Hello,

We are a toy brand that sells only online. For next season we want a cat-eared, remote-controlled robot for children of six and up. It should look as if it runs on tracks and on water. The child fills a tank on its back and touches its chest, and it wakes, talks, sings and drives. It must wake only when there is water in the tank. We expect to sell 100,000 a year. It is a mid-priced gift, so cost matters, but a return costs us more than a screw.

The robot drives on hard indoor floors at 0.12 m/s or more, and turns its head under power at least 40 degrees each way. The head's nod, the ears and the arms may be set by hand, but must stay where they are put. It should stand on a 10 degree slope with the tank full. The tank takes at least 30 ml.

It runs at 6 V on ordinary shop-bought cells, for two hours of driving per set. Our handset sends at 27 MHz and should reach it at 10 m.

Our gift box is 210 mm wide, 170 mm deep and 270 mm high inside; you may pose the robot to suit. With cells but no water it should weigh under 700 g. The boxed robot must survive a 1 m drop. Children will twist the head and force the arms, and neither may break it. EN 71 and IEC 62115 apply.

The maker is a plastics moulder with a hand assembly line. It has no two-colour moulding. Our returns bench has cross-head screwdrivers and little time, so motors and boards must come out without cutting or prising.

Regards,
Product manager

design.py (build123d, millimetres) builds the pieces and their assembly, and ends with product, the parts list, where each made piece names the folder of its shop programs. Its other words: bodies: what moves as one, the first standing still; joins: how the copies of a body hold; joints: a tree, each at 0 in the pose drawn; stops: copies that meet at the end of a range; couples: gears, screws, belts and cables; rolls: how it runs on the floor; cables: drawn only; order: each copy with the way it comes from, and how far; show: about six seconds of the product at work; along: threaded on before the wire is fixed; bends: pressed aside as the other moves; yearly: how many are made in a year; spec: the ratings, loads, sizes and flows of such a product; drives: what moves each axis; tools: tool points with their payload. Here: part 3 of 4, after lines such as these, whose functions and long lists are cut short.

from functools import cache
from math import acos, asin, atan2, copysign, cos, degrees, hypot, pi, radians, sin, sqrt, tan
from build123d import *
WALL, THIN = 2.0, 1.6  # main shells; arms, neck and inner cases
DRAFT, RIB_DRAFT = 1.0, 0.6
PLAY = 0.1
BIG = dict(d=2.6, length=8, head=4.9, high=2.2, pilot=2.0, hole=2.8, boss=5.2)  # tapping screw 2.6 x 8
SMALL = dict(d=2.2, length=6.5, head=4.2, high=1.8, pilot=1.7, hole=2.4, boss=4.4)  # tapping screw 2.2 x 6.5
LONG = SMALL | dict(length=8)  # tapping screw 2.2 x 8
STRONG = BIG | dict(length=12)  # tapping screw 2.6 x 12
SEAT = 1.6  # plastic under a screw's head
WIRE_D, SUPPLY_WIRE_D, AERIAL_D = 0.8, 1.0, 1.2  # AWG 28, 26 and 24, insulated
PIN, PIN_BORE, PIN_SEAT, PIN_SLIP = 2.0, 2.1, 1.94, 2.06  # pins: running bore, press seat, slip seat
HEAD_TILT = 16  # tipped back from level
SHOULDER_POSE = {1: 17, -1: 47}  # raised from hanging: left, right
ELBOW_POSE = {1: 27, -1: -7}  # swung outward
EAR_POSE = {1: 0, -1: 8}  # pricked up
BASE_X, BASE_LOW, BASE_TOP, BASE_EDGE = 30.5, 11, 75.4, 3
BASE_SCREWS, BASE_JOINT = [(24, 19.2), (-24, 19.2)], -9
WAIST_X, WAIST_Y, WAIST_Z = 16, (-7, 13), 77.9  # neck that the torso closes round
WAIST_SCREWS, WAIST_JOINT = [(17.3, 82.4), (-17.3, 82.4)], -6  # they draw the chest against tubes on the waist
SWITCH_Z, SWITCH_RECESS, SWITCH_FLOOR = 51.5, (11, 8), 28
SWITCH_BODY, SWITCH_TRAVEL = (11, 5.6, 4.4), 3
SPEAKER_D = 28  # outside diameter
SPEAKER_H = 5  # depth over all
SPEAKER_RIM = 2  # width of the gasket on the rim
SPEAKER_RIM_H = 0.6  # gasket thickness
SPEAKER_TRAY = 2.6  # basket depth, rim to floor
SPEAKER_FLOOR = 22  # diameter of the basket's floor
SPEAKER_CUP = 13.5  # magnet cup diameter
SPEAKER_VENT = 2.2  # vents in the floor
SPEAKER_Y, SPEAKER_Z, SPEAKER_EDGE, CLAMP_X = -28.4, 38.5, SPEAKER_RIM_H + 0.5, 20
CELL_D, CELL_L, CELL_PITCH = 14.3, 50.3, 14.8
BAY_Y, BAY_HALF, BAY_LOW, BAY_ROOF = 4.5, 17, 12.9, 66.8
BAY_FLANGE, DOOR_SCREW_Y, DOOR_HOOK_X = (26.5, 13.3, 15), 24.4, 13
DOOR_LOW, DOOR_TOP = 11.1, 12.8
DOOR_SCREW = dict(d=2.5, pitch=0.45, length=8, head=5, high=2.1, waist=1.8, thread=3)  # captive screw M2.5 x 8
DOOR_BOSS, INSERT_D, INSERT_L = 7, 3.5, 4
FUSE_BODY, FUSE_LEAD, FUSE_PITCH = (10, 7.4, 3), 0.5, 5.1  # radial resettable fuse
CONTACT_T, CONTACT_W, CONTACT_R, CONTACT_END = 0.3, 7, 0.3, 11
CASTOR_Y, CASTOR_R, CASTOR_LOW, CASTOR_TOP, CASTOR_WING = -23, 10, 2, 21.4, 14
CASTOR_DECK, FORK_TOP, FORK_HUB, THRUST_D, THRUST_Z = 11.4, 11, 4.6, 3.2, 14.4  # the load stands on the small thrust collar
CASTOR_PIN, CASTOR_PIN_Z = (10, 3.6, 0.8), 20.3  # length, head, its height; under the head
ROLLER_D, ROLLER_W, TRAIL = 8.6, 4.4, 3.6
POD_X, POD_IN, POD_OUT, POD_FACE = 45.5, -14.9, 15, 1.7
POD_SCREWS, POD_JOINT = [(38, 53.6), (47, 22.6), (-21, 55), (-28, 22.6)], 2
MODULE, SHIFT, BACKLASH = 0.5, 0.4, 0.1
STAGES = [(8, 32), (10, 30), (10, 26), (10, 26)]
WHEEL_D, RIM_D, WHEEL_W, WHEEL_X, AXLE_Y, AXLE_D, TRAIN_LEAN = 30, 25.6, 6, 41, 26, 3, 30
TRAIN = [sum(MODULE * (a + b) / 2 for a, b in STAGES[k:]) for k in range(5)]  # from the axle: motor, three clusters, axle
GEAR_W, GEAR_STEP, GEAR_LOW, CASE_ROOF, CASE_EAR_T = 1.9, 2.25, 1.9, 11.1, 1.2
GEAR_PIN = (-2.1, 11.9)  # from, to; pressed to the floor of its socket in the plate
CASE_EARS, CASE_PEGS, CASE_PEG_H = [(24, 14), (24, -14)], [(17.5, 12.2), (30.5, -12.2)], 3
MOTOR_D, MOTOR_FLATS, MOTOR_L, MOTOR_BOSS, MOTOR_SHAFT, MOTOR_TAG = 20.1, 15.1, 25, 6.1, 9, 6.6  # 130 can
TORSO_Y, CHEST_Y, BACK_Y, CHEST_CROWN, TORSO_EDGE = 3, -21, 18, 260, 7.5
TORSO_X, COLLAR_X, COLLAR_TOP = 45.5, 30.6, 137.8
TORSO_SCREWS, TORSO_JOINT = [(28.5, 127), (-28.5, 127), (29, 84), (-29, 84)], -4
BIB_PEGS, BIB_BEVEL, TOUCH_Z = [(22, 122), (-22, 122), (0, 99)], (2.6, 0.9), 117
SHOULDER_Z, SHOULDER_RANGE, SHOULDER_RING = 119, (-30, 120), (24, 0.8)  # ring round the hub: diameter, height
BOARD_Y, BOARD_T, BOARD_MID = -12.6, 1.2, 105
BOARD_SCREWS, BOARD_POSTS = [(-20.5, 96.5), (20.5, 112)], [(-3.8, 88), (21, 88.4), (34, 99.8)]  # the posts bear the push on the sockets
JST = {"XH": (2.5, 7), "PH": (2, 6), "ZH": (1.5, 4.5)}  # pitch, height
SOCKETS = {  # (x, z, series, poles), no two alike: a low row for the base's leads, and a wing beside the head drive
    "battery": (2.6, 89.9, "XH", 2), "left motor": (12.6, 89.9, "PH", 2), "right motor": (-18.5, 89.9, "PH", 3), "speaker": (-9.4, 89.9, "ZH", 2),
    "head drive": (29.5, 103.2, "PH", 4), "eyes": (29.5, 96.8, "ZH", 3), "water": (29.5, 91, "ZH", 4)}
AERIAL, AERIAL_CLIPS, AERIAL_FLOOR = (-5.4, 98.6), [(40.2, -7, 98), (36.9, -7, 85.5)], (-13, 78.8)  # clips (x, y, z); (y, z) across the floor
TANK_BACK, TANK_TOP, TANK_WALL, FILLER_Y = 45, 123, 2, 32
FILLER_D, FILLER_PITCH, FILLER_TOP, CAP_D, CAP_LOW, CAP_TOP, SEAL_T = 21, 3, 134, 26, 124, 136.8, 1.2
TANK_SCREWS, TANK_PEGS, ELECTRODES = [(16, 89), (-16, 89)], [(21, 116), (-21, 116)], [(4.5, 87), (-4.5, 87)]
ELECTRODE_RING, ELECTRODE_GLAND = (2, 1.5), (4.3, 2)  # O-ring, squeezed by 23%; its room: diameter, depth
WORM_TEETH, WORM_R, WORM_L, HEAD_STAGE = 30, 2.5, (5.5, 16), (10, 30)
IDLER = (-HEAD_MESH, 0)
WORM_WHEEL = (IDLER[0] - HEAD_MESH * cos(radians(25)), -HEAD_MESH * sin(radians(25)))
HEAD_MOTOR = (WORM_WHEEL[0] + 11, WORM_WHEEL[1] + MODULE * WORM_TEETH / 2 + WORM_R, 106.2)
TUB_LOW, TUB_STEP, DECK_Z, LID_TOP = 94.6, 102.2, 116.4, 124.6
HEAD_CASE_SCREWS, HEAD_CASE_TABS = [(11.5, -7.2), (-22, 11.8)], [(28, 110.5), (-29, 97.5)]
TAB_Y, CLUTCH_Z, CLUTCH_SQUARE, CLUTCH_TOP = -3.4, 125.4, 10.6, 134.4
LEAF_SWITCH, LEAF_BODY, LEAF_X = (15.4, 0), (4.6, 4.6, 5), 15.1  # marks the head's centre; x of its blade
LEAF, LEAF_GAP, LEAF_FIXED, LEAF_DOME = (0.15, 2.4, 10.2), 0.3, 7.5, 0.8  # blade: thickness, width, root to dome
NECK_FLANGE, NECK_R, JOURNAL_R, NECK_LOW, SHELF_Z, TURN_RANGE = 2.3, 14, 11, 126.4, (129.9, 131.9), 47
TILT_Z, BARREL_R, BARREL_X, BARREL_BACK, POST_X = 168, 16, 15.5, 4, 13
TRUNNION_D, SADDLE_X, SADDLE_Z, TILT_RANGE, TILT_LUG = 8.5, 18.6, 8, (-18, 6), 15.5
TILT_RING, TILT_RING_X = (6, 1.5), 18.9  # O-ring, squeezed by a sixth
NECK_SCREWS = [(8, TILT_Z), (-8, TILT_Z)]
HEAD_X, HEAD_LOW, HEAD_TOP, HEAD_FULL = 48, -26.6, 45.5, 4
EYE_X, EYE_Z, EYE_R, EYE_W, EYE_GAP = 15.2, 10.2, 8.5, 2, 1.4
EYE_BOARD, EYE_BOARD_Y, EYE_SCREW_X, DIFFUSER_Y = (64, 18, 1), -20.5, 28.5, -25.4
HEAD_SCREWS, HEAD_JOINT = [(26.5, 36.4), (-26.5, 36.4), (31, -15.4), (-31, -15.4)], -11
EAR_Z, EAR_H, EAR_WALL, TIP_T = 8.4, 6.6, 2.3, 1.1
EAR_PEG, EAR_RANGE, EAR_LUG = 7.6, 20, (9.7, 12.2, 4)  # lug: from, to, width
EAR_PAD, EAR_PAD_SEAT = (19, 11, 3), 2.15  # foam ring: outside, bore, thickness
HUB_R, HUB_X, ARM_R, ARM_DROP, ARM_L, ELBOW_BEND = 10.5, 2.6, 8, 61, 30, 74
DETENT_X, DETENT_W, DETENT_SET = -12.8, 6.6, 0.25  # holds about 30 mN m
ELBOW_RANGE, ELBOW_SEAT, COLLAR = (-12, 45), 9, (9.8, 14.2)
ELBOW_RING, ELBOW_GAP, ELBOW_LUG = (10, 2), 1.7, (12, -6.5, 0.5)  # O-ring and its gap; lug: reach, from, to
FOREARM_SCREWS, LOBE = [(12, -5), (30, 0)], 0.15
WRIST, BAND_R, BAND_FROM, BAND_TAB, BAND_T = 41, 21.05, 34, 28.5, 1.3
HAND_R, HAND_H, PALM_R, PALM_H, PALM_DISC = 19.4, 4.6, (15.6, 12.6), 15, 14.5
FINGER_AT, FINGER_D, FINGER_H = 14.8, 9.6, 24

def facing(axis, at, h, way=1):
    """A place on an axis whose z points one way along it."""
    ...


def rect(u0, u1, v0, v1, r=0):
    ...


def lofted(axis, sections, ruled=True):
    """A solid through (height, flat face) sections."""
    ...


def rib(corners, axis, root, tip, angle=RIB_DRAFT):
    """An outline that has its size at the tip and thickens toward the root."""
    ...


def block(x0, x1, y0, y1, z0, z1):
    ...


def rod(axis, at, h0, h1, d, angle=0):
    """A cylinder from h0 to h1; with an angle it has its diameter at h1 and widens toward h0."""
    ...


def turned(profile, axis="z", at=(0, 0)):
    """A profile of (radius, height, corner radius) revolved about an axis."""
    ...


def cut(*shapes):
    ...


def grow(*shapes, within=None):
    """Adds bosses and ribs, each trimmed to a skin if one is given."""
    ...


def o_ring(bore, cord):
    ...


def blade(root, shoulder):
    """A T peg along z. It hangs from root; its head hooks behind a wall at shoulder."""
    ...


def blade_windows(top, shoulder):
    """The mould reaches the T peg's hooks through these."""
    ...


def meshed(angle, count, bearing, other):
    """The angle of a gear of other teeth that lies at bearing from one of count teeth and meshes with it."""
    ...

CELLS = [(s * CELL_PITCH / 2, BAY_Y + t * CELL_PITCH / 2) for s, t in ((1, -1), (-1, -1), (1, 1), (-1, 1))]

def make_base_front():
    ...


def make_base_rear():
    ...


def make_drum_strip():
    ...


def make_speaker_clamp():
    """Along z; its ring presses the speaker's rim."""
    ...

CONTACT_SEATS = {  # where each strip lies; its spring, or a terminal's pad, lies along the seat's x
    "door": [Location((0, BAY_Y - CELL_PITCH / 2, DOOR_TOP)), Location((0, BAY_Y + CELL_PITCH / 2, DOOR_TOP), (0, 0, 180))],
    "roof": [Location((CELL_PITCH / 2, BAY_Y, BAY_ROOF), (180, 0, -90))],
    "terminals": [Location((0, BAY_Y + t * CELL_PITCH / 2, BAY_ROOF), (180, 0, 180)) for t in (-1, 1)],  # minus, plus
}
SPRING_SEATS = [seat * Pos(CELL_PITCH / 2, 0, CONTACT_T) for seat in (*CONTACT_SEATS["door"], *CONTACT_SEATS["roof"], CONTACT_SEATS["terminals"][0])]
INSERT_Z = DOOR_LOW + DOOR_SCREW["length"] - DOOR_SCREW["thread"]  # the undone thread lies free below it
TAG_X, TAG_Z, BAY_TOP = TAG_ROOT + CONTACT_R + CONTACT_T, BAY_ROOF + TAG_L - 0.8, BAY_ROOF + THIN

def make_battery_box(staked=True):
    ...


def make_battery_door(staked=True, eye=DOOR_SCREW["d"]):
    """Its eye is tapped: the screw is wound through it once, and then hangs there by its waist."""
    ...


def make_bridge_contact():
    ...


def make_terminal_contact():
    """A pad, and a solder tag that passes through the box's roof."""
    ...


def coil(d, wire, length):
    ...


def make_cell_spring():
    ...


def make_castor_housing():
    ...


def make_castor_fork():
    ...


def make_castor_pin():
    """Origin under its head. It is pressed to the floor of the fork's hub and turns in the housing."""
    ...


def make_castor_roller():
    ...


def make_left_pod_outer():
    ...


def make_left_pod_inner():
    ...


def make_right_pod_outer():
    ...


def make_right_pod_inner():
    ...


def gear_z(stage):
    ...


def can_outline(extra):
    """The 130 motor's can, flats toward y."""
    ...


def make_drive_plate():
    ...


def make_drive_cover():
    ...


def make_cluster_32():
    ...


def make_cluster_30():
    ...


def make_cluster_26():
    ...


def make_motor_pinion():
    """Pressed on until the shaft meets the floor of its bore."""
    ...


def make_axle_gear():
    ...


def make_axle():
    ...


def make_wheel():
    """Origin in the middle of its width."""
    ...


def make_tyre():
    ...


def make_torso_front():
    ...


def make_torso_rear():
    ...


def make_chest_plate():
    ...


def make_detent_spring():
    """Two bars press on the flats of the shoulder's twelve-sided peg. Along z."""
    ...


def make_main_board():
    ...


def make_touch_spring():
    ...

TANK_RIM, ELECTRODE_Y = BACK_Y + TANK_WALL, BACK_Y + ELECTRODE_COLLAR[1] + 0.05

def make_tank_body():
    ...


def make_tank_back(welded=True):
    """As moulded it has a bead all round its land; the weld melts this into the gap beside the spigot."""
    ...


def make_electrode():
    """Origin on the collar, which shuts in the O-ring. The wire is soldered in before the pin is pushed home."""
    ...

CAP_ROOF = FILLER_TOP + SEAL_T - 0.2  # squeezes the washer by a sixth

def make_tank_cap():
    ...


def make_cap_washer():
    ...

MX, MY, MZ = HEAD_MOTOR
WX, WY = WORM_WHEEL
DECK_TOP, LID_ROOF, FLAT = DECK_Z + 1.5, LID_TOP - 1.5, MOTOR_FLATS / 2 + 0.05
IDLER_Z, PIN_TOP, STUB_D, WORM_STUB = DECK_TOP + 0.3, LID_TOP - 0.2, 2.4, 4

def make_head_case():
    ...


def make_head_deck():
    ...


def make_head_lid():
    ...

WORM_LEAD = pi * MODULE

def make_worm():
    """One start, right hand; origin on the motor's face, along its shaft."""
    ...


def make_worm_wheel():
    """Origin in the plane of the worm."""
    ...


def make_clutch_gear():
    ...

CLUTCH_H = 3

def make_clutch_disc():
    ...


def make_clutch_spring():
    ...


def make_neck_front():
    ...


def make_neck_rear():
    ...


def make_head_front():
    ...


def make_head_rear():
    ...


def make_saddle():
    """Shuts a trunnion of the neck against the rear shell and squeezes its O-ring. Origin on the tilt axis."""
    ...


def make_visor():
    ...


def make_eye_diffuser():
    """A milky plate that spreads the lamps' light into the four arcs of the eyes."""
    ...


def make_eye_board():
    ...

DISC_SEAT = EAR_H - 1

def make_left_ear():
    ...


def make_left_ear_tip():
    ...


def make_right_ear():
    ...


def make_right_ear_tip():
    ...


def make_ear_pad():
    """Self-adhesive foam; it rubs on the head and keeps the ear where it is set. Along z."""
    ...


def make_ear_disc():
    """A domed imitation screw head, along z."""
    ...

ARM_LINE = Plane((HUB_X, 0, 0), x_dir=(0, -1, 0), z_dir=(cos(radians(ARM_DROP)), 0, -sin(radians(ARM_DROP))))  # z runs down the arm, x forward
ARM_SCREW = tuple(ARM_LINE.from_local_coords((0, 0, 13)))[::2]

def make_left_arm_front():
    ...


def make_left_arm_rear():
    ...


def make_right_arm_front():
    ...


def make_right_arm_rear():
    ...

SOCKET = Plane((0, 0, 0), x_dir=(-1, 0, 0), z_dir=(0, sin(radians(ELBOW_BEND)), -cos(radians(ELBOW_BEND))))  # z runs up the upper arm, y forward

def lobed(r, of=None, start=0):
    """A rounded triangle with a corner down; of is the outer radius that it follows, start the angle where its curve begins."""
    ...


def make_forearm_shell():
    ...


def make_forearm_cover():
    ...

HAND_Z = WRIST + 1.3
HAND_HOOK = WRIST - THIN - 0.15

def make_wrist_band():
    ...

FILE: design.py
def hand_skin(inset=0):
    foot, top, tip = WRIST + 0.05, HAND_Z + PALM_H - inset, HAND_Z + FINGER_H - inset
    r = FINGER_D / 2 - inset
    knuckle = [] if inset else [(r - 0.3, tip - 8), (r - 0.7, tip - 7.6)]
    with BuildPart() as skin:
        add(lofted("z", [(foot, lobed(HAND_R - inset, BAND_R, 60)), (HAND_Z + HAND_H - inset, lobed(HAND_R - inset - 0.4, BAND_R, 60))]))
        if not inset:
            fillet(skin.faces().sort_by(Axis.Z)[-1].edges(), 1.6)
        grow(turned([(0, foot), (PALM_R[0] - inset, foot), (PALM_R[1] - inset, top, 2.4 - inset), (0, top)]))
        for a in (30, 150, 270):
            at = (FINGER_AT * cos(radians(a)), FINGER_AT * sin(radians(a)))
            grow(turned([(0, foot), (r, foot), *knuckle, (r - 0.95, tip, r - 1.1), (0, tip)], "z", at))
            if inset >= THIN:  # joins the finger's hollow to the palm's
                grow(rib(rect(9.8, FINGER_AT, -1.3, 1.3), "z", foot, top - 1.5, DRAFT).rotate(Axis.Z, a))
    return skin.part


PALM_SEAT = HAND_Z + PALM_H - 3.8


def palm_recess():
    return turned([(0, PALM_SEAT), (PALM_DISC / 2, PALM_SEAT), (PALM_DISC / 2, PALM_SEAT + 1.6), (PALM_DISC / 2 + 0.9, PALM_SEAT + 3.9),
                   (0, PALM_SEAT + 3.9)])


def make_hand():
    with BuildPart() as part:
        add(hand_skin())
        cut(hand_skin(THIN))
        grow(rod("z", (0, 0), HAND_Z + PALM_H - 1, PALM_SEAT - THIN, PALM_DISC + 2.6, DRAFT), blade(PALM_SEAT - 1, HAND_HOOK))
        cut(palm_recess(), *blade_windows(PALM_SEAT + 1, HAND_HOOK))
    return part.part


def make_palm_disc():
    r = PALM_DISC / 2 - 0.05
    with BuildPart() as part:
        add(turned([(0, 0), (r - 0.3, 0), (r, 0.3), (r, 1.5), (4, 2, 20), (0, 2)]))
    return part.part


# ======== Bought parts ========

def tapping_screw(screw):
    r, length, head, high = screw["d"] / 2, screw["length"], screw["head"] / 2, screw["high"]
    with BuildPart() as part:
        add(turned([(0, -length), (0.1 * screw["d"], -length), (r, 0.8 * screw["d"] - length), (r, 0), (head, 0),
                    (head, high, 0.42 * high), (0, high)]))
        with BuildSketch(Plane.XY.offset(high)):  # cross recess
            Rectangle(head * 1.1, 0.5)
            Rectangle(0.5, head * 1.1)
        extrude(amount=-0.6 * high, mode=Mode.SUBTRACT)
    return part.part


def make_screw():
    return tapping_screw(BIG)


def make_small_screw():
    return tapping_screw(SMALL)


def make_long_screw():
    return tapping_screw(LONG)


def make_waist_screw():
    return tapping_screw(STRONG)


def make_door_screw():
    """Its waist stays in the door's eye."""
    r, length, head, high = DOOR_SCREW["d"] / 2, DOOR_SCREW["length"], DOOR_SCREW["head"] / 2, DOOR_SCREW["high"]
    waist, start = DOOR_SCREW["waist"] / 2, DOOR_SCREW["thread"] - length
    with BuildPart() as part:
        add(turned([(0, -length), (r - 0.3, -length), (r, 0.3 - length), (r, start), (waist, start), (waist, 0), (head, 0), (head, high, 0.42 * high),
                    (0, high)]))
        with BuildSketch(Plane.XY.offset(high)):  # cross recess
            Rectangle(head * 1.1, 0.5)
            Rectangle(0.5, head * 1.1)
        extrude(amount=-0.6 * high, mode=Mode.SUBTRACT)
    return part.part


def make_door_insert():
    with BuildPart() as part:
        add(rod("z", (0, 0), -INSERT_L, 0, INSERT_D))
        cut(rod("z", (0, 0), -INSERT_L, 0, DOOR_SCREW["d"]))
    return part.part


FUSE_LEGS = (3.2, 5)  # the first is bent to lie along the plus tag


def make_fuse():
    """Origin where the legs leave its body, toward +x."""
    (length, width, thick), y = FUSE_BODY, FUSE_PITCH / 2
    with BuildPart() as part:
        with Locations((-length / 2, 0)):
            Box(length, width, thick)
        fillet(part.edges(), 1.1)
        grow(rod("x", (y, 0), -1, FUSE_LEGS[0], FUSE_LEAD), rod("y", (FUSE_LEGS[0], 0), y - FUSE_LEAD, y + 3.5, FUSE_LEAD + 0.02),
             rod("x", (-y, 0), -1, FUSE_LEGS[1], FUSE_LEAD))
    return part.part


def make_electrode_ring():
    return o_ring(*ELECTRODE_RING)


def make_tilt_ring():
    return o_ring(*TILT_RING)


def make_elbow_ring():
    return o_ring(*ELBOW_RING)


def dowel(length):
    with BuildPart() as part:
        add(rod("z", (0, 0), 0, length, PIN))
        chamfer(part.edges().filter_by(GeomType.CIRCLE), 0.2)
    return part.part


def make_washer():
    return coil(7, 1.9, 0.5)


def make_cell():
    r = CELL_D / 2
    with BuildPart() as part:
        add(turned([(0, 0), (r - 0.4, 0), (r, 0.5), (r, CELL_L - 1.7), (r - 0.4, CELL_L - 1.2), (2.55, CELL_L - 1.2), (2.55, CELL_L), (0, CELL_L)]))
    return part.part


def make_motor():
    with BuildPart() as part:
        extrude(can_outline(0), 5 - MOTOR_L, dir=(0, 0, 1))
        fillet(part.faces().sort_by(Axis.Z)[-1].edges(), 0.9)
        extrude(Pos(0, 0, 5 - MOTOR_L) * can_outline(-0.5), -5, dir=(0, 0, 1))  # end cap
        grow(rod("z", (0, 0), -MOTOR_L - 1.5, 1.6, MOTOR_BOSS),
             *(block(s * MOTOR_TAG - 0.2, s * MOTOR_TAG + 0.2, -1, 1, -MOTOR_L - 3, -MOTOR_L) for s in (1, -1)))
        cut(rod("z", (0, 0), -2.6, 2.6, PIN + 0.04))
    return part.part


def make_motor_shaft():
    with BuildPart() as part:
        add(rod("z", (0, 0), -2.5, MOTOR_SHAFT, PIN))
        chamfer(part.edges().group_by(Axis.Z)[-1], 0.2)
    return part.part


def make_speaker_basket():
    a, b, g = SPEAKER_D / 2 - SPEAKER_RIM - 0.8, SPEAKER_FLOOR / 2, -SPEAKER_RIM_H
    with BuildPart() as basket:
        with BuildSketch(Plane.XZ):  # 0.5 mm sheet, pressed to a tray with a flat rim
            with BuildLine():
                Polyline((0, -SPEAKER_TRAY), (b, -SPEAKER_TRAY), (a, g), (SPEAKER_D / 2, g), (SPEAKER_D / 2, g - 0.5), (a + 0.5, g - 0.5),
                         (b + 0.4, -SPEAKER_TRAY - 0.5), (0, -SPEAKER_TRAY - 0.5), close=True)
            make_face()
        revolve(axis=Axis.Z)
        with PolarLocations((SPEAKER_CUP + SPEAKER_FLOOR) / 4, 6):
            Cylinder(SPEAKER_VENT / 2, 100, mode=Mode.SUBTRACT)
        with Locations((0, 0, -SPEAKER_H)):
            Cylinder(SPEAKER_CUP / 2, SPEAKER_H - SPEAKER_TRAY, align=(Align.CENTER, Align.CENTER, Align.MIN))  # the magnet in its cup
        fillet(basket.edges().group_by(Axis.Z)[0], 0.5)
    return basket.part


def make_speaker_cone():
    a, g, c = SPEAKER_D / 2 - SPEAKER_RIM, -SPEAKER_RIM_H, SPEAKER_CUP * 0.36
    roll, low = 0.07 * SPEAKER_D, -SPEAKER_TRAY + 0.6
    with BuildPart() as cone:
        with BuildSketch(Plane.XZ):  # rim, roll, cone and dome: one curve drawn twice, 0.25 mm apart
            with BuildLine():
                for up in (0, 0.25):
                    Line((a - 0.02, g + up), (a - 0.8, g + up))
                    ThreePointArc((a - 0.8, g + up), (a - 0.8 - roll / 2, g + up + 0.1 * roll), (a - 0.8 - roll, g + up))
                    Line((a - 0.8 - roll, g + up), (c, low + up))
                    ThreePointArc((c, low + up), (c / 2, low + up + 0.19 * c), (0, low + up + 0.25 * c))
                Line((a - 0.02, g), (a - 0.02, g + 0.25))
                Line((0, low + 0.25 * c), (0, low + 0.25 * c + 0.25))
            make_face()
        revolve(axis=Axis.Z)
    return cone.part


def make_speaker_gasket():
    with BuildPart() as gasket:
        Cylinder(SPEAKER_D / 2, SPEAKER_RIM_H, align=(Align.CENTER, Align.CENTER, Align.MAX))
        Cylinder(SPEAKER_D / 2 - SPEAKER_RIM, SPEAKER_RIM_H, align=(Align.CENTER, Align.CENTER, Align.MAX), mode=Mode.SUBTRACT)
    return gasket.part


def make_speaker_terminals():
    wide = (SPEAKER_FLOOR - SPEAKER_CUP) / 2 - 0.6
    with BuildPart() as terminals:
        with Locations((0, -(SPEAKER_FLOOR + SPEAKER_CUP) / 4, -SPEAKER_TRAY - 0.5)):
            Box(SPEAKER_CUP * 0.38, wide, 0.6, align=(Align.CENTER, Align.CENTER, Align.MAX))
        with Locations((-SPEAKER_CUP * 0.1, -(SPEAKER_FLOOR + SPEAKER_CUP) / 4, -SPEAKER_TRAY - 1.1),
                       (SPEAKER_CUP * 0.1, -(SPEAKER_FLOOR + SPEAKER_CUP) / 4, -SPEAKER_TRAY - 1.1)):
            Cylinder(min(wide, SPEAKER_CUP * 0.2) * 0.4, 0.2, align=(Align.CENTER, Align.CENTER, Align.MAX))  # solder
    return terminals.part


def make_switch_body():
    """Its face lies on z = 0; the lever slides along x."""
    w, h, deep = SWITCH_BODY
    with BuildPart() as part:
        add(block(-w / 2, w / 2, -h / 2, h / 2, -deep, 0))
        grow(*(block(x - 0.6, x + 0.6, -h / 2 - 2.4, -h / 2, -deep + 0.5, -deep + 0.9) for x in (-3.5, 0, 3.5)))
        cut(block(-SWITCH_TRAVEL / 2 - 1.55, SWITCH_TRAVEL / 2 + 1.55, -1.55, 1.55, -2, 0))
    return part.part


def make_leaf_switch_body():
    """With its fixed contact and two solder tags."""
    (w, deep, high), (thick, wide, _) = LEAF_BODY, LEAF
    x = LEAF_X - LEAF_SWITCH[0] + thick + LEAF_GAP
    with BuildPart() as part:
        add(block(-w / 2, w / 2, -deep / 2, deep / 2, 0, high))
        grow(block(x, x + thick, -wide / 2, wide / 2, high, high + LEAF_FIXED),
             *(block(w / 2, w / 2 + 2.5, y - 0.5, y + 0.5, high - 1.2, high - 0.9) for y in (-1.2, 1.2)))
    return part.part


def make_leaf_switch_blade():
    """Drawn free; the cam bears on its dome."""
    x, (thick, wide, length), root = LEAF_X - LEAF_SWITCH[0], LEAF, LEAF_BODY[2]
    with BuildPart() as part:
        add(block(x, x + thick, -wide / 2, wide / 2, root, root + length + 1.1))
        grow(turned([(0, x), (1, x), (0.8, x - LEAF_DOME, 0.7), (0, x - LEAF_DOME)], "x", (0, root + length)))
    return part.part


def make_switch_lever():
    with BuildPart() as part:
        add(block(SWITCH_TRAVEL / 2 - 1.5, SWITCH_TRAVEL / 2 + 1.5, -1.5, 1.5, -1.95, 4.2))
        chamfer(part.faces().sort_by(Axis.Z)[-1].edges(), 0.3)
    return part.part


# ======== Places ========

TORSO_AT = Pos(0, TORSO_Y, 0)
HEAD_AT = Pos(0, TORSO_Y, TILT_Z) * Rot(-HEAD_TILT, 0, 0)
CASTOR_AT = Pos(0, CASTOR_Y, 0)
SIDES = {1: "left", -1: "right"}
SIDE = {1: 1, -1: 2}  # copy numbers


def pod_at(s):
    return Pos(s * POD_X, 0, 0)


def drive_at(s):
    return Plane((s * POD_X, AXLE_Y, WHEEL_D / 2), (0, -sin(radians(TRAIN_LEAN)), cos(radians(TRAIN_LEAN))), (s, 0, 0)).location


GEAR_TURN = [0]  # from the motor's pinion to the axle's gear
for pinion_teeth, wheel_teeth in reversed(STAGES):
    GEAR_TURN.insert(0, meshed(GEAR_TURN[0], wheel_teeth, 0, pinion_teeth))


def gear_at(s, k):
    return drive_at(s) * Pos(TRAIN[k], 0, gear_z(max(k - 1, 0))) * Rot(0, 0, GEAR_TURN[k])


def motor_at(s):
    return drive_at(s) * Pos(TRAIN[0], 0, 0) * Rot(0, 0, 90)


def wheel_at(s):
    return drive_at(s) * Pos(0, 0, WHEEL_X - POD_X)


HEAD_MOTOR_AT = TORSO_AT * Plane(HEAD_MOTOR, (0, 0, 1), (-1, 0, 0)).location
IDLER_TURN = meshed(0, HEAD_STAGE[1], 180, HEAD_STAGE[0])
WORM_WHEEL_TURN = meshed(IDLER_TURN, HEAD_STAGE[1], degrees(atan2(WY, WX - IDLER[0])), HEAD_STAGE[0])
WORM_TURN = 270 - 360 * (MX - WX + MODULE * WORM_TEETH / 2 * radians((WORM_WHEEL_TURN - 90) % (360 / WORM_TEETH))) / WORM_LEAD


def arm_at(s):
    return Pos(s * (TORSO_X + 0.2), TORSO_Y, SHOULDER_Z) * Rot(-SHOULDER_POSE[s], 0, 0)


def forearm_at(s):
    flip = lambda v: Vector(s * v.X, v.Y, v.Z)
    swing, bend = radians(ELBOW_POSE[s]), radians(ELBOW_BEND)
    ahead, down = flip(ARM_LINE.x_dir * cos(swing) - ARM_LINE.y_dir * sin(swing)), flip(ARM_LINE.z_dir)
    return arm_at(s) * Plane(flip(ARM_LINE.from_local_coords((0, 0, ARM_L))), ahead.cross(down), down * cos(bend) + ahead * sin(bend)).location


def ear_at(s):
    return HEAD_AT * Pos(s * (HEAD_X + 0.05), 0, EAR_Z) * Rot(EAR_POSE[s], 0, 0)


def cell_at(k):
    """Cells 1 and 4 stand on their minus end, on a spring of the door; 2 and 3 on their plus end."""
    low = DOOR_TOP + CONTACT_T
    return facing("z", CELLS[k], BAY_ROOF - CONTACT_T - CELL_L) if k in (0, 3) else facing("z", CELLS[k], low + CELL_L, -1)


BOARD_AT = TORSO_AT * Plane((0, BOARD_Y + BOARD_T, BOARD_MID), (1, 0, 0), (0, -1, 0)).location
EYE_BOARD_AT = HEAD_AT * Plane((0, EYE_BOARD_Y + EYE_BOARD[2], EYE_Z), (1, 0, 0), (0, -1, 0)).location
FUSE_AT = Pos(TAG_X - CONTACT_T - FUSE_LEAD / 2 - FUSE_LEGS[0], CELLS[2][1] - FUSE_PITCH / 2 - 1, BAY_TOP + FUSE_BODY[2] / 2)
SWITCH_AT = Plane((0, SWITCH_FLOOR - THIN, SWITCH_Z), (1, 0, 0), (0, 1, 0)).location
SPEAKER_AT = facing("y", (0, SPEAKER_Z), SPEAKER_Y, -1) * Rot(0, 0, 180)

SCREWS = {
    "base": [facing("y", at, BASE_JOINT + SEAT) for at in BASE_SCREWS],
    **{f"{SIDES[s]} drive": [drive_at(s) * Pos(*at, THIN + CASE_EAR_T) for at in CASE_EARS] for s in SIDES},
    **{f"{SIDES[s]} pod": [pod_at(s) * facing("x", at, s * (POD_JOINT - SEAT), -s) for at in POD_SCREWS] for s in SIDES},
    "torso": [TORSO_AT * facing("y", at, TORSO_JOINT + SEAT) for at in TORSO_SCREWS],
    "head case": [TORSO_AT * facing("y", at, TAB_Y + SEAT + 0.05) for at in HEAD_CASE_TABS],
    "tank": [TORSO_AT * facing("y", at, BACK_Y - WALL, -1) for at in TANK_SCREWS],
    "head": [HEAD_AT * facing("y", at, HEAD_JOINT + SEAT) for at in HEAD_SCREWS],
}
SMALL_SCREWS = {
    "speaker": [facing("y", (s * CLAMP_X, SPEAKER_Z), SPEAKER_Y + SPEAKER_EDGE + SEAT) for s in SIDES],
    "board": [TORSO_AT * facing("y", at, BOARD_Y + BOARD_T) for at in BOARD_SCREWS],
    "clutch": [TORSO_AT * Pos(0, 0, CLUTCH_TOP + 0.5)],
    "neck": [TORSO_AT * facing("y", at, -SEAT, -1) for at in NECK_SCREWS],
    "saddles": [HEAD_AT * facing("y", (s * SADDLE_X, t * SADDLE_Z), -SEAT, -1) for s in SIDES for t in SIDES],
    "eyes": [HEAD_AT * facing("y", (s * EYE_SCREW_X, EYE_Z), EYE_BOARD_Y + EYE_BOARD[2]) for s in SIDES],
    **{f"{SIDES[s]} arm": [arm_at(s) * facing("y", (s * ARM_SCREW[0], ARM_SCREW[1]), SEAT)] for s in SIDES},
    **{f"{SIDES[s]} forearm": [forearm_at(s) * facing("x", (v, t), -SEAT, -1) for t, v in FOREARM_SCREWS] for s in SIDES},
}
LONG_SCREWS = {"head lid": [TORSO_AT * Pos(*at, DECK_TOP + 1.2) for at in HEAD_CASE_SCREWS]}

if __name__ == "__main__":
    screw, small_screw, waist_screw, cell, motor, motor_shaft = make_screw(), make_small_screw(), make_waist_screw(), make_cell(), make_motor(), make_motor_shaft()
    drive_plate, drive_cover, axle, axle_gear, wheel, tyre = make_drive_plate(), make_drive_cover(), make_axle(), make_axle_gear(), make_wheel(), make_tyre()
    motor_pinion, cluster_32, cluster_30, cluster_26 = make_motor_pinion(), make_cluster_32(), make_cluster_30(), make_cluster_26()
    bridge_contact, detent_spring, saddle, ear_disc = make_bridge_contact(), make_detent_spring(), make_saddle(), make_ear_disc()
    forearm_shell, forearm_cover, wrist_band, hand, palm_disc = make_forearm_shell(), make_forearm_cover(), make_wrist_band(), make_hand(), make_palm_disc()
    terminal_contact, cell_spring, ear_pad, tilt_ring, elbow_ring = make_terminal_contact(), make_cell_spring(), make_ear_pad(), make_tilt_ring(), make_elbow_ring()
    long_screw, gear_pin, electrode, electrode_ring = make_long_screw(), dowel(GEAR_PIN[1] - GEAR_PIN[0]), make_electrode(), make_electrode_ring()
    assembly = Compound(children=[
        Location() * make_base_front(),  # Base front-1
        Location() * make_base_rear(),  # Base rear-1
        Location() * make_drum_strip(),  # Drum strip-1
        SPEAKER_AT * make_speaker_basket(),  # Speaker basket-1
        SPEAKER_AT * make_speaker_cone(),  # Speaker cone-1
        SPEAKER_AT * make_speaker_gasket(),  # Speaker gasket-1
        SPEAKER_AT * make_speaker_terminals(),  # Speaker terminals-1
        facing("y", (0, SPEAKER_Z), SPEAKER_Y + SPEAKER_EDGE) * make_speaker_clamp(),  # Speaker clamp-1
        SWITCH_AT * make_switch_body(),  # Switch body-1
        SWITCH_AT * make_switch_lever(),  # Switch lever-1
        Location() * make_battery_box(),  # Battery box-1
        Location() * make_battery_door(),  # Battery door-1
        facing("z", (0, DOOR_SCREW_Y), DOOR_LOW, -1) * make_door_screw(),  # Door screw-1
        Pos(0, DOOR_SCREW_Y, INSERT_Z + INSERT_L) * make_door_insert(),  # Door insert-1
        FUSE_AT * make_fuse(),  # Fuse-1
        *[seat * bridge_contact for seat in CONTACT_SEATS["door"] + CONTACT_SEATS["roof"]],  # Bridge contact
        *[seat * terminal_contact for seat in CONTACT_SEATS["terminals"]],  # Terminal contact
        *[seat * cell_spring for seat in SPRING_SEATS],  # Cell spring
        *[cell_at(k) * cell for k in range(4)],  # Cell
        CASTOR_AT * make_castor_housing(),  # Castor housing-1
        CASTOR_AT * make_castor_fork(),  # Castor fork-1
        CASTOR_AT * facing("x", (TRAIL, ROLLER_D / 2), 0) * make_castor_roller(),  # Castor roller-1
        CASTOR_AT * facing("x", (TRAIL, ROLLER_D / 2), -6) * dowel(12),  # Roller pin-1
        CASTOR_AT * Pos(0, 0, CASTOR_PIN_Z) * make_castor_pin(),  # Castor pin-1
        pod_at(1) * make_left_pod_outer(),  # Left pod outer-1
        pod_at(1) * make_left_pod_inner(),  # Left pod inner-1
        pod_at(-1) * make_right_pod_outer(),  # Right pod outer-1
        pod_at(-1) * make_right_pod_inner(),  # Right pod inner-1
        *[drive_at(s) * drive_plate for s in SIDES],  # Drive plate
        *[drive_at(s) * drive_cover for s in SIDES],  # Drive cover
        *[place * motor for place in (motor_at(1), motor_at(-1), HEAD_MOTOR_AT)],  # Motor
        *[place * motor_shaft for place in (motor_at(1), motor_at(-1), HEAD_MOTOR_AT)],  # Motor shaft
        *[gear_at(s, 0) * motor_pinion for s in SIDES],  # Motor pinion
        *[gear_at(s, 1) * cluster_32 for s in SIDES],  # First cluster gear
        *[place * cluster_30 for place in (gear_at(1, 2), gear_at(-1, 2), TORSO_AT * Pos(*IDLER, IDLER_Z) * Rot(0, 0, IDLER_TURN))],  # Second cluster gear
        *[gear_at(s, 3) * cluster_26 for s in SIDES],  # Third cluster gear
        *[gear_at(s, 4) * axle_gear for s in SIDES],  # Axle gear
        *[drive_at(s) * Pos(u, 0, GEAR_PIN[0]) * gear_pin for s in SIDES for u in TRAIN[1:4]],  # Pin
        *[drive_at(s) * axle for s in SIDES],  # Axle
        *[wheel_at(s) * wheel for s in SIDES],  # Wheel
        *[wheel_at(s) * tyre for s in SIDES],  # Tyre
        TORSO_AT * make_torso_front(),  # Torso front-1
        TORSO_AT * make_torso_rear(),  # Torso rear-1
        TORSO_AT * make_chest_plate(),  # Chest plate-1
        BOARD_AT * make_main_board(),  # Main board-1
        TORSO_AT * facing("y", (0, TOUCH_Z), BOARD_Y, -1) * make_touch_spring(),  # Touch spring-1
        *[TORSO_AT * facing("x", (0, SHOULDER_Z), s * (TORSO_X + DETENT_X), s) * detent_spring for s in SIDES],  # Detent spring
        TORSO_AT * make_tank_body(),  # Tank body-1
        TORSO_AT * make_tank_back(),  # Tank back-1
        TORSO_AT * Pos(0, FILLER_Y, 0) * make_tank_cap(),  # Tank cap-1
        TORSO_AT * Pos(0, FILLER_Y, CAP_ROOF - SEAL_T) * make_cap_washer(),  # Cap washer-1
        *[TORSO_AT * facing("y", at, ELECTRODE_Y) * electrode for at in ELECTRODES],  # Electrode
        *[TORSO_AT * facing("y", at, ELECTRODE_Y + ELECTRODE_GLAND[1] - ELECTRODE_RING[1] / 2 - PLAY) * electrode_ring for at in ELECTRODES],  # Electrode ring
        TORSO_AT * make_head_case(),  # Head drive case-1
        TORSO_AT * make_head_deck(),  # Head drive deck-1
        TORSO_AT * make_head_lid(),  # Head drive lid-1
        HEAD_MOTOR_AT * Rot(0, 0, WORM_TURN) * make_worm(),  # Worm-1
        TORSO_AT * Pos(*WORM_WHEEL, MZ) * Rot(0, 0, WORM_WHEEL_TURN) * make_worm_wheel(),  # Worm wheel-1
        TORSO_AT * Pos(*WORM_WHEEL, PIN_TOP - 22) * dowel(22),  # Long pin-1
        TORSO_AT * Pos(*IDLER, DECK_Z) * dowel(8),  # Short pin-1
        TORSO_AT * make_clutch_gear(),  # Clutch gear-1
        TORSO_AT * make_clutch_disc(),  # Clutch disc-1
        TORSO_AT * Pos(0, 0, CLUTCH_Z + CLUTCH_H) * make_clutch_spring(),  # Clutch spring-1
        TORSO_AT * Pos(0, 0, CLUTCH_TOP) * make_washer(),  # Washer-1
        TORSO_AT * Pos(*LEAF_SWITCH, DECK_TOP) * make_leaf_switch_body(),  # Leaf switch body-1
        TORSO_AT * Pos(*LEAF_SWITCH, DECK_TOP) * make_leaf_switch_blade(),  # Leaf switch blade-1
        TORSO_AT * make_neck_front(),  # Neck front-1
        TORSO_AT * make_neck_rear(),  # Neck rear-1
        *[TORSO_AT * facing("x", (0, TILT_Z), s * TILT_RING_X) * tilt_ring for s in SIDES],  # Tilt ring
        HEAD_AT * make_head_front(),  # Head front-1
        HEAD_AT * make_head_rear(),  # Head rear-1
        *[HEAD_AT * Pos(s * SADDLE_X, 0, 0) * saddle for s in SIDES],  # Saddle
        HEAD_AT * make_visor(),  # Visor-1
        HEAD_AT * make_eye_diffuser(),  # Eye diffuser-1
        EYE_BOARD_AT * make_eye_board(),  # Eye board-1
        ear_at(1) * make_left_ear(),  # Left ear-1
        ear_at(1) * make_left_ear_tip(),  # Left ear tip-1
        ear_at(-1) * make_right_ear(),  # Right ear-1
        ear_at(-1) * make_right_ear_tip(),  # Right ear tip-1
        *[ear_at(s) * Rot(-25, 0, 0) * facing("x", (0, 0), s * DISC_SEAT, s) * ear_disc for s in SIDES],  # Ear disc
        *[ear_at(s) * facing("x", (0, 0), s * EAR_PAD_SEAT, -s) * ear_pad for s in SIDES],  # Ear pad
        arm_at(1) * make_left_arm_front(),  # Left arm front-1
        arm_at(1) * make_left_arm_rear(),  # Left arm rear-1
        arm_at(-1) * make_right_arm_front(),  # Right arm front-1
        arm_at(-1) * make_right_arm_rear(),  # Right arm rear-1
        *[forearm_at(s) * SOCKET.location * Pos(0, 0, ELBOW_SEAT + ELBOW_GAP / 2) * elbow_ring for s in SIDES],  # Elbow ring
        *[forearm_at(s) * forearm_shell for s in SIDES],  # Forearm shell
        *[forearm_at(s) * forearm_cover for s in SIDES],  # Forearm cover
        *[forearm_at(s) * wrist_band for s in SIDES],  # Wrist band
        *[forearm_at(s) * hand for s in SIDES],  # Hand
        *[forearm_at(s) * Pos(0, 0, PALM_SEAT) * palm_disc for s in SIDES],  # Palm disc
        *[place * screw for places in SCREWS.values() for place in places],  # Screw
        *[place * small_screw for places in SMALL_SCREWS.values() for place in places],  # Small screw
        *[place * long_screw for places in LONG_SCREWS.values() for place in places],  # Long screw
        *[facing("y", at, 0) * waist_screw for at in WAIST_SCREWS],  # Waist screw
    ])


# ======== Product ========

WHITE, BLUE, SILVER, NATURAL = "#f1eff2 plastic", "#1250c4 plastic", "#b4b6b9 paint", "#efe9d6 plastic"
POM = "acetal (POM)"
MOULDED = {
    ("ABS", WHITE): ["Base front", "Base rear", "Battery box", "Battery door", "Speaker clamp", "Castor housing", "Left pod outer", "Left pod inner",
                     "Right pod outer", "Right pod inner",
                     "Torso front", "Torso rear", "Neck front", "Neck rear", "Head front", "Head rear", "Saddle", "Left ear", "Right ear",
                     "Left arm front", "Left arm rear", "Right arm front", "Right arm rear", "Forearm shell", "Forearm cover", "Hand"],
    (POM, "#d8d8d2 plastic"): ["Drive plate", "Drive cover", "Wheel", "Head drive case", "Head drive deck", "Head drive lid"],
    ("ABS", BLUE): ["Chest plate", "Left ear tip", "Right ear tip", "Palm disc"],
    ("ABS", SILVER): ["Drum strip", "Ear disc", "Wrist band"],
    ("ABS", "clear #0078e6 plastic"): ["Tank body", "Tank back"],
    ("PP", "#1b8fe6 plastic"): ["Tank cap"],
    ("PC", "#1b1e18 plastic"): ["Visor"],
    ("PS", "#fffdf2 plastic"): ["Eye diffuser"],
    ("TPE", "black rubber"): ["Tyre"],
    (POM, NATURAL): ["Motor pinion", "First cluster gear", "Second cluster gear", "Third cluster gear", "Axle gear", "Worm", "Worm wheel",
                     "Clutch gear", "Clutch disc", "Detent spring", "Castor fork", "Castor roller"],
}


def made(name, material, finish, **more):
    return {name: {"folder": name.lower().replace(" ", "_"), "material": material, "finish": finish, **more}}


pieces = {name: entry for (material, finish), names in MOULDED.items() for piece in names for name, entry in made(piece, material, finish).items()}
pieces["Detent spring"]["flexible"] = True
pieces["Battery box"]["set"] = pieces["Battery door"]["set"] = pieces["Tank back"]["set"] = True
MOTOR_NAME, SWITCH_NAME = "small brushed DC motor 130, 6 V, 12500 rpm", "slide switch SPDT 11 x 5.6, 2 A 12 V, solder tags"
LEAF_NAME = "leaf switch with a light domed blade, normally open, 0.5 A 16 V"
SPEAKER_NAME = "small loudspeaker 28 x 5, 32 ohm, 0.25 W"
pieces |= {
    **made("Bridge contact", "steel DC01", "nickel"),
    **made("Terminal contact", "steel DC01", "nickel"),
    **made("Cell spring", "spring steel", "nickel"),
    **made("Axle", "cold-heading steel C10C", "nickel"),
    **made("Castor pin", "cold-heading steel C10C", "nickel"),
    **made("Electrode", "brass C260", "nickel"),
    **made("Clutch spring", "stainless steel 304", "stainless steel"),
    **made("Touch spring", "spring steel", "nickel"),
    **made("Cap washer", "silicone", "#e8e8e4 rubber"),
    **made("Ear pad", "foam", "white"),
    **made("Main board", "FR4", "green"),
    **made("Eye board", "FR4", "white"),
    "Motor": {"bought": MOTOR_NAME, "material": "steel", "finish": "zinc steel", "grams": 16.6},
    "Motor shaft": {"bought": MOTOR_NAME, "material": "steel", "finish": "steel", "grams": 0.27},
    "Speaker basket": {"bought": SPEAKER_NAME, "material": "zinc steel", "finish": "zinc steel", "grams": 5.2},
    "Speaker cone": {"bought": SPEAKER_NAME, "material": "paper or polyester film", "finish": "black", "grams": 0.16, "flexible": True},
    "Speaker gasket": {"bought": SPEAKER_NAME, "material": "grey board", "finish": "grey", "grams": 0.08},
    "Speaker terminals": {"bought": SPEAKER_NAME, "material": "epoxy board with solder pads", "finish": "green", "grams": 0.03},
    "Switch body": {"bought": SWITCH_NAME, "material": "zinc steel", "finish": "zinc steel", "grams": 0.7},
    "Switch lever": {"bought": SWITCH_NAME, "material": "pom", "finish": WHITE, "grams": 0.08},
    "Leaf switch body": {"bought": LEAF_NAME, "material": "PBT-GF30", "finish": "black plastic", "grams": 0.2},
    "Leaf switch blade": {"bought": LEAF_NAME, "material": "phosphor bronze", "finish": "phosphor bronze", "flexible": True},
    "Cell": {"bought": "CELL AA", "grams": 23},
    "Screw": {"bought": "TAPPING 2.6x8"},
    "Small screw": {"bought": "TAPPING 2.2x6.5"},
    "Long screw": {"bought": "TAPPING 2.2x8"},
    "Waist screw": {"bought": "TAPPING 2.6x12"},
    "Door screw": {"bought": "captive pan head screw M2.5 x 8, waisted shank", "material": "steel", "finish": "nickel", "grams": 0.45,
                   "threads": [{"male": True, "d": DOOR_SCREW["d"], "pitch": DOOR_SCREW["pitch"],
                                "from": [0, 0, DOOR_SCREW["thread"] - DOOR_SCREW["length"]], "to": [0, 0, -DOOR_SCREW["length"]]}]},
    "Door insert": {"bought": "INSERT M2.5x4"},
    "Fuse": {"bought": "resettable PTC fuse, radial leads, 1.1 A hold, 16 V", "material": "epoxy on tinned copper leads", "finish": "#d9b23a plastic",
             "grams": 0.35},
    "Electrode ring": {"bought": "ORING 2x1.5"},
    "Tilt ring": {"bought": "ORING 6x1.5"},
    "Elbow ring": {"bought": "ORING 10x2"},
    "Washer": {"bought": "ISO7089 M3"},
    "Pin": {"bought": "ISO2338 2x14"},
    "Roller pin": {"bought": "ISO2338 2x12"},
    "Short pin": {"bought": "ISO2338 2x8"},
    "Long pin": {"bought": "ISO2338 2x22"},
}


def point(place, *xyz):
    return [round(v, 3) for v in (place * Pos(*xyz)).position]


def way(place, *xyz):
    return [round(v, 4) for v in (place * Pos(*xyz)).position - place.position]


def numbered(name, table):
    """The copies' names for each set of screws."""
    count = iter(range(1, 100))
    return {key: [f"{name}-{next(count)}" for _ in places] for key, places in table.items()}


screws = numbered("Screw", SCREWS) | numbered("Small screw", SMALL_SCREWS) | numbered("Long screw", LONG_SCREWS)
X, Y, Z = [1, 0, 0], [0, 1, 0], [0, 0, 1]
back = lambda v: [-k for k in v]
put = lambda copies, origin, travel: {"put": [copies] if isinstance(copies, str) else copies, "from": origin, "travel": travel}
first = lambda *copies: {"put": list(copies)}
group = lambda name, *steps: {"group": name, "steps": list(steps)}
hinge = lambda name, on, at, axis, **more: {"name": name, "type": "hinge", "on": on, "moves": name, "at": at, "axis": axis, **more}

bodies = {
    "base": [],
    "castor": ["Castor fork-1", "Roller pin-1", "Castor pin-1"],
    "roller": ["Castor roller-1"],
    "switch": ["Switch lever-1"],
    "cap": ["Tank cap-1", "Cap washer-1"],
    "head turn": ["Neck front-1", "Neck rear-1", "Tilt ring-1", "Tilt ring-2", "Clutch gear-1", "Clutch disc-1", "Clutch spring-1", "Washer-1",
                  *screws["clutch"], *screws["neck"]],
    "head idler": ["Second cluster gear-3"],
    "worm wheel": ["Worm wheel-1"],
    "head rotor": ["Motor shaft-3", "Worm-1"],
    "head tilt": ["Head front-1", "Head rear-1", "Saddle-1", "Saddle-2", "Visor-1", "Eye diffuser-1", "Eye board-1", *screws["head"],
                  *screws["saddles"], *screws["eyes"]],
}
joints = [
    hinge("castor", "base", point(CASTOR_AT, 0, 0, THRUST_Z), Z),
    hinge("roller", "castor", point(CASTOR_AT, 0, TRAIL, ROLLER_D / 2), X),
    {"name": "switch", "type": "slide", "on": "base", "moves": "switch", "at": point(SWITCH_AT, 0, 0, 0), "axis": back(X),
     "range": [0, SWITCH_TRAVEL]},
    hinge("head turn", "base", point(TORSO_AT, 0, 0, SHELF_Z[0]), Z, range=[-TURN_RANGE, TURN_RANGE]),
    hinge("head idler", "base", point(TORSO_AT, *IDLER, IDLER_Z), Z),
    hinge("worm wheel", "base", point(TORSO_AT, *WORM_WHEEL, MZ), Z),
    hinge("head rotor", "base", point(HEAD_MOTOR_AT, 0, 0, 0), back(X)),
    hinge("head tilt", "head turn", point(HEAD_AT, 0, 0, 0), X, range=[HEAD_TILT + end for end in TILT_RANGE], holds_by=["Tilt ring-1", "Saddle-1"]),
    {"name": "cap", "type": "screw", "on": "base", "moves": "cap", "at": point(TORSO_AT, 0, FILLER_Y, FILLER_TOP), "axis": Z, "pitch": FILLER_PITCH,
     "range": [0, 360 * (FILLER_TOP - CAP_LOW) / FILLER_PITCH], "comes_out": True, "after": {"head tilt": HEAD_TILT + TILT_RANGE[1]}},
]
couples = [
    {"follows": "head idler", "drive": "head turn", "ratio": -HEAD_STAGE[1] / HEAD_STAGE[0], "between": ["Second cluster gear-3", "Clutch gear-1"]},
    {"follows": "worm wheel", "drive": "head idler", "ratio": -HEAD_STAGE[1] / HEAD_STAGE[0], "between": ["Worm wheel-1", "Second cluster gear-3"]},
    {"follows": "head rotor", "drive": "worm wheel", "ratio": -WORM_TEETH, "between": ["Worm-1", "Worm wheel-1"]},
]
# The motors give 0.7 mN m in use, and 1.3 at the drivers' limit of 0.43 A; the wheels' spur trains pass two thirds of it.
drives = [{"joint": "head turn", "by": ["Motor-3", "Motor shaft-3"], "rated": 0.035, "peak": 0.035, "speed": 160}]
stops = [{"joint": "head turn", "at": end * TURN_RANGE, "between": ["Neck front-1", "Torso front-1"]} for end in (-1, 1)]
stops += [{"joint": "head tilt", "at": HEAD_TILT + end, "between": ["Head rear-1", "Neck front-1"]} for end in TILT_RANGE]
DOOR_CONTACTS, BOX_CONTACTS = ["Bridge contact-1", "Bridge contact-2"], ["Bridge contact-3", "Terminal contact-1", "Terminal contact-2"]
joins = [
    ["Drum strip-1", "Base front-1", "glue"], ["Chest plate-1", "Torso front-1", "glue"], ["Visor-1", "Head front-1", "glue"],
    ["Roller pin-1", "Castor fork-1", "press"],  # the housing's skirt keeps it in
    ["Castor pin-1", "Castor fork-1", "press"], ["Door insert-1", "Battery box-1", "press"], ["Fuse-1", "Terminal contact-2", "solder"],
    ["Long pin-1", "Head drive case-1", "press"], ["Short pin-1", "Head drive deck-1", "press"],
    *([copy, "Battery door-1", "stake"] for copy in DOOR_CONTACTS), *([copy, "Battery box-1", "stake"] for copy in BOX_CONTACTS),
    *([f"Cell spring-{n}", copy, "solder"] for n, copy in enumerate(DOOR_CONTACTS + BOX_CONTACTS[:2], 1)),
    ["Touch spring-1", "Main board-1", "solder"], ["Worm-1", "Motor shaft-3", "press"],
    ["Tank body-1", "Tank back-1", "weld"],  # by ultrasound
]
order = []
face_way = way(HEAD_AT, 0, -1, 0)

for s, side in SIDES.items():
    n, Side, out = SIDE[s], side.title(), [s, 0, 0]
    gears = [f"{name}-{n}" for name in ("Motor pinion", "First cluster gear", "Second cluster gear", "Third cluster gear", "Axle gear")]
    shafts = [f"{side} {name}" for name in ("rotor", "first gear", "second gear", "third gear", "wheel")]
    pins = [f"Pin-{3 * n - k}" for k in (2, 1, 0)]
    ear, shoulder, elbow = (f"{side} {name}" for name in ("ear", "shoulder", "elbow"))
    arm_front, arm_rear, shell, cover = f"{Side} arm front-1", f"{Side} arm rear-1", f"Forearm shell-{n}", f"Forearm cover-{n}"
    bodies |= {name: [gear] for name, gear in zip(shafts, gears)}
    bodies[shafts[0]] += [f"Motor shaft-{n}"]
    bodies[shafts[4]] += [f"Axle-{n}", f"Wheel-{n}", f"Tyre-{n}"]
    bodies[ear] = [f"{Side} ear-1", f"{Side} ear tip-1", f"Ear disc-{n}", f"Ear pad-{n}"]
    bodies[shoulder] = [arm_front, arm_rear, f"Elbow ring-{n}", *screws[f"{side} arm"]]
    bodies[elbow] = [shell, cover, f"Wrist band-{n}", f"Hand-{n}", f"Palm disc-{n}", *screws[f"{side} forearm"]]
    up_arm = way(forearm_at(s), *SOCKET.z_dir)
    ranges = {ear: [end * EAR_RANGE - EAR_POSE[s] for end in (-1, 1)], shoulder: [end - SHOULDER_POSE[s] for end in SHOULDER_RANGE],
              elbow: [end - ELBOW_POSE[s] for end in ELBOW_RANGE]}
    joints += [hinge(name, "base", point(gear_at(s, k), 0, 0, 0), X) for k, name in enumerate(shafts)]
    joints += [
        hinge(ear, "head tilt", point(ear_at(s), 0, 0, 0), X, range=ranges[ear], holds_by=[f"Ear pad-{n}", "Head front-1"]),
        hinge(shoulder, "base", point(arm_at(s), 0, 0, 0), back(X), range=ranges[shoulder], holds_by=[f"Detent spring-{n}", arm_front],
              after={elbow: ranges[elbow][1]}),
        hinge(elbow, shoulder, point(forearm_at(s), 0, 0, 0), [s * k for k in up_arm], range=ranges[elbow], holds_by=[f"Elbow ring-{n}", shell]),
    ]
    stops += [{"joint": ear, "at": end, "between": [f"{Side} ear-1", part]} for end, part in zip(ranges[ear], ("Head front-1", "Head rear-1"))]
    stops += [{"joint": shoulder, "at": end, "between": [arm_rear, torso]} for end, torso in zip(ranges[shoulder], ("Torso rear-1", "Torso front-1"))]
    stops += [{"joint": elbow, "at": end, "between": [arm_front, part]} for end, part in zip(ranges[elbow], (shell, cover)[::s])]
    couples += [{"follows": shafts[k], "drive": shafts[k + 1], "ratio": -STAGES[k][1] / STAGES[k][0], "between": gears[k:k + 2]}
                for k in (3, 2, 1, 0)]
    drives.append({"joint": shafts[4], "by": [f"Motor-{n}", f"Motor shaft-{n}"], "rated": 0.037, "peak": 0.07, "speed": 570})
    joins += [
        [gears[0], f"Motor shaft-{n}", "press"], [gears[4], f"Axle-{n}", "press"], [f"Wheel-{n}", f"Axle-{n}", "press"],
        [f"Tyre-{n}", f"Wheel-{n}", "press"], [f"Drive cover-{n}", f"Drive plate-{n}", "press"], *([pin, f"Drive plate-{n}", "press"] for pin in pins),
        [f"{Side} ear tip-1", f"{Side} ear-1", "glue"], [f"Ear disc-{n}", f"{Side} ear-1", "glue"], [f"Ear pad-{n}", f"{Side} ear-1", "glue"],
        [f"Palm disc-{n}", f"Hand-{n}", "glue"], [f"Wrist band-{n}", shell, "glue"],
    ]
    along, across = way(forearm_at(s), 0, 0, 1), way(forearm_at(s), 1, 0, 0)
    arm_back = way(arm_at(s), 0, 1, 0)
    order += [
        group(f"{side} wheel", first(f"Wheel-{n}"), put(f"Tyre-{n}", out, 10)),
        group(f"{side} motor", first(f"Motor-{n}", f"Motor shaft-{n}"), put(gears[0], out, 15)),
        group(f"{side} axle", first(f"Axle-{n}"), put(gears[4], out, 10)),
        group(f"{side} drive", first(f"Drive plate-{n}"), put(pins, out, 15), put(f"@{side} motor", back(out), 20),
              *(put(gear, out, 15) for gear in gears[1:4]),
              put(f"@{side} axle", out, 25), put(f"Drive cover-{n}", out, 15), put(f"@{side} wheel", back(out), 25)),
        group(f"{side} pod", first(f"{Side} pod inner-1"), put(f"@{side} drive", out, 35), put(screws[f"{side} drive"], out, 20),
              put(f"{Side} pod outer-1", out, 20), put(screws[f"{side} pod"], back(out), 30)),
        group(ear, first(f"{Side} ear-1"), put(f"{Side} ear tip-1", out, 10), put(f"Ear disc-{n}", out, 10), put(f"Ear pad-{n}", back(out), 12)),
        group(f"{side} upper arm", first(arm_front), put(arm_rear, arm_back, 15), put(screws[f"{side} arm"], arm_back, 20),
              put(f"Detent spring-{n}", back(out), 10),
              {"put": [f"Elbow ring-{n}"], "in_place": "opened"}),  # stretched over the flange
        group(f"{side} hand", first(f"Hand-{n}"), put(f"Palm disc-{n}", along, 15)),
        group(f"{side} arm", first(shell), put(f"@{side} upper arm", back(across), 30), put(f"@{side} hand", back(across), 45),
              put(cover, back(across), 30),
              put(screws[f"{side} forearm"], back(across), 30), put(f"Wrist band-{n}", along, 40)),
    ]

order += [
    group("castor", first("Castor fork-1"), put("Castor roller-1", back(Z), 12), put("Roller pin-1", X, 14), put("Castor housing-1", Z, 22),
          put("Castor pin-1", Z, 15)),
    *(group(f"contact {n}", first(copy), put(f"Cell spring-{n}", Z if copy in DOOR_CONTACTS else back(Z), 6)) for n,
      copy in enumerate(DOOR_CONTACTS + BOX_CONTACTS[:2], 1)),
    group("battery box", first("Battery box-1"), put("Door insert-1", Z, 55), put("@contact 3", back(Z), 62), put("@contact 4", back(Z), 62),
          put("Terminal contact-2", back(Z), 62), put("Fuse-1", Z, 10)),
    group("door", first("Battery door-1"), put("@contact 1", Z, 8), put("@contact 2", Z, 8)),
    group("rump", first("Base rear-1"), put(["Switch body-1", "Switch lever-1"], back(Y), 15)),
    group("head drive", first("Head drive case-1"), put("Long pin-1", Z, 26),
          group("head motor", first("Motor-3", "Motor shaft-3"), put("Worm-1", back(X), 12)), put("@head motor", Z, 24),
          put("Worm wheel-1", Z, 24), put("Head drive deck-1", Z, 12), put("Short pin-1", Z, 10),
          put("Second cluster gear-3", Z, 10), put("Clutch gear-1", Z, 10), put(["Leaf switch body-1", "Leaf switch blade-1"], Z, 10),
          put("Head drive lid-1", Z, 20), put(screws["head lid"], Z, 15), put("Clutch disc-1", Z, 12), put("Clutch spring-1", Z, 10),
          put("Washer-1", Z, 5), put(screws["clutch"], Z, 10)),
    group("neck", first("Neck rear-1"), put("Neck front-1", back(Y), 20), put(screws["neck"], back(Y), 25), put("Tilt ring-1", X, 8),
          put("Tilt ring-2", back(X), 8)),
    group("face", first("Head front-1"), put("Visor-1", back(face_way), 40), put("Eye diffuser-1", back(face_way), 40),
          put("Eye board-1", back(face_way), 30), put(screws["eyes"], back(face_way), 30)),
    group("head", first("Head rear-1"), put("@neck", face_way, 45), put(["Saddle-1", "Saddle-2"], face_way, 20), put(screws["saddles"], face_way, 20),
          put("@left ear", face_way, 20), put("@right ear", face_way, 20), put("@face", face_way, 40), put(screws["head"], back(face_way), 50),
          put("@head drive", back(Z), 20)),
    group("board", first("Main board-1"), put("Touch spring-1", back(Y), 10)),
    group("chest", first("Torso front-1"), put("Chest plate-1", back(Y), 25), put("@board", Y, 25), put(screws["board"], Y, 25)),
    group("cap", first("Tank cap-1"), put("Cap washer-1", back(Z), 15)),
    group("tank", first("Tank back-1"), put("Tank body-1", Y, 12), put(["Electrode ring-1", "Electrode ring-2"], back(Y), 6),
          put(["Electrode-1", "Electrode-2"], back(Y), 12),
          put("@cap", Z, 14) | {"lead": FILLER_PITCH, "at": point(TORSO_AT, 0, FILLER_Y, FILLER_TOP)}),
    group("back", first("Torso rear-1"), put("@tank", Y, 10), put(screws["tank"], back(Y), 30)),
    first("Base front-1"), put("Drum strip-1", back(Y), 15), put([f"Speaker {part}-1" for part in ("basket", "cone", "gasket", "terminals")], Y, 35),
    put("Speaker clamp-1", Y, 35), put(screws["speaker"], Y, 35),
    put("@castor", Y, 40), put("@battery box", Y, 20), put("@left pod", Y, 20), put("@right pod", Y, 20), put("@rump", Y, 75),
    put(screws["base"], Y, 50),
    put("@chest", back(Y), 30), put(["Waist screw-1", "Waist screw-2"], Y, 35),
    put("@head", Y, 35), put(screws["head case"], Y, 30), put("@left arm", Y, 25),
    {"put": ["@right arm"], "path": [[0, 9.6, 0], [-2.6, 0, 0], [0, 6.6, 0], [-40, 0, 0]]},
    put("@back", Y, 35), put(screws["torso"], Y, 35),
    put([f"Cell-{k}" for k in (1, 2, 3, 4)], back(Z), 60),
    {"put": ["@door"], "turn": {"at": [0, BAY_Y - BAY_HALF, DOOR_LOW], "axis": X, "angle": -25}, "path": [[0, 3.4, -1.6], [0, 0, -20]]},
    put("Door screw-1", back(Z), 12),  # through the door's tapped eye, which keeps it from then on
]


def wire(colour, *runs, d=WIRE_D):
    """Each run is (body, frame, points); the wire heads from each point toward the next."""
    through = [(body, Vector(point(place, *p))) for body, place, points in runs for p in points]
    spots = [p for _, p in through]
    legs = [(b - a).normalized() for a, b in zip(spots, spots[1:])]
    heading = [(a + b).normalized() for a, b in zip(legs[:1] + legs, legs + legs[-1:])]
    return {"d": d, "finish": f"{colour} plastic",
            "through": [[body, [round(v, 2) for v in p], [round(v, 3) for v in h]] for (body, p), h in zip(through, heading)]}


in_base = lambda *points: ("base", Location(), points)
in_torso = lambda *points: ("base", TORSO_AT, points)


def pole_x(socket, pole):
    x, _, series, poles = socket
    return x - (pole - (poles + 1) / 2) * JST[series][0]


def plug(name, pole):
    """Into one pole of a socket on the main board."""
    _, z, series, _ = SOCKETS[name]
    return in_torso(*((pole_x(SOCKETS[name], pole), BOARD_Y + BOARD_T + out, z) for out in (JST[series][1] + 2, 1)))


def up_waist(x, y):
    return in_base((x, y + 1.5, BASE_TOP - 2), (x, y + 2.5, WAIST_Z + 3))


SWITCH_TAG = (SWITCH_FLOOR - THIN - SWITCH_BODY[2] + 0.7, SWITCH_Z + SWITCH_BODY[1] / 2 + 2.4)
BESIDE_BOX, EYE_BOARD_BACK = BAY_HALF + 0.8, EYE_BOARD_Y + EYE_BOARD[2]
AERIAL_WAY = [(40.6, -7, 103), *AERIAL_CLIPS, (34, -9.5, 81), (29, -12, 79.4), (WAIST_SCREWS[0][0], *AERIAL_FLOOR)]  # down one wall of the chest
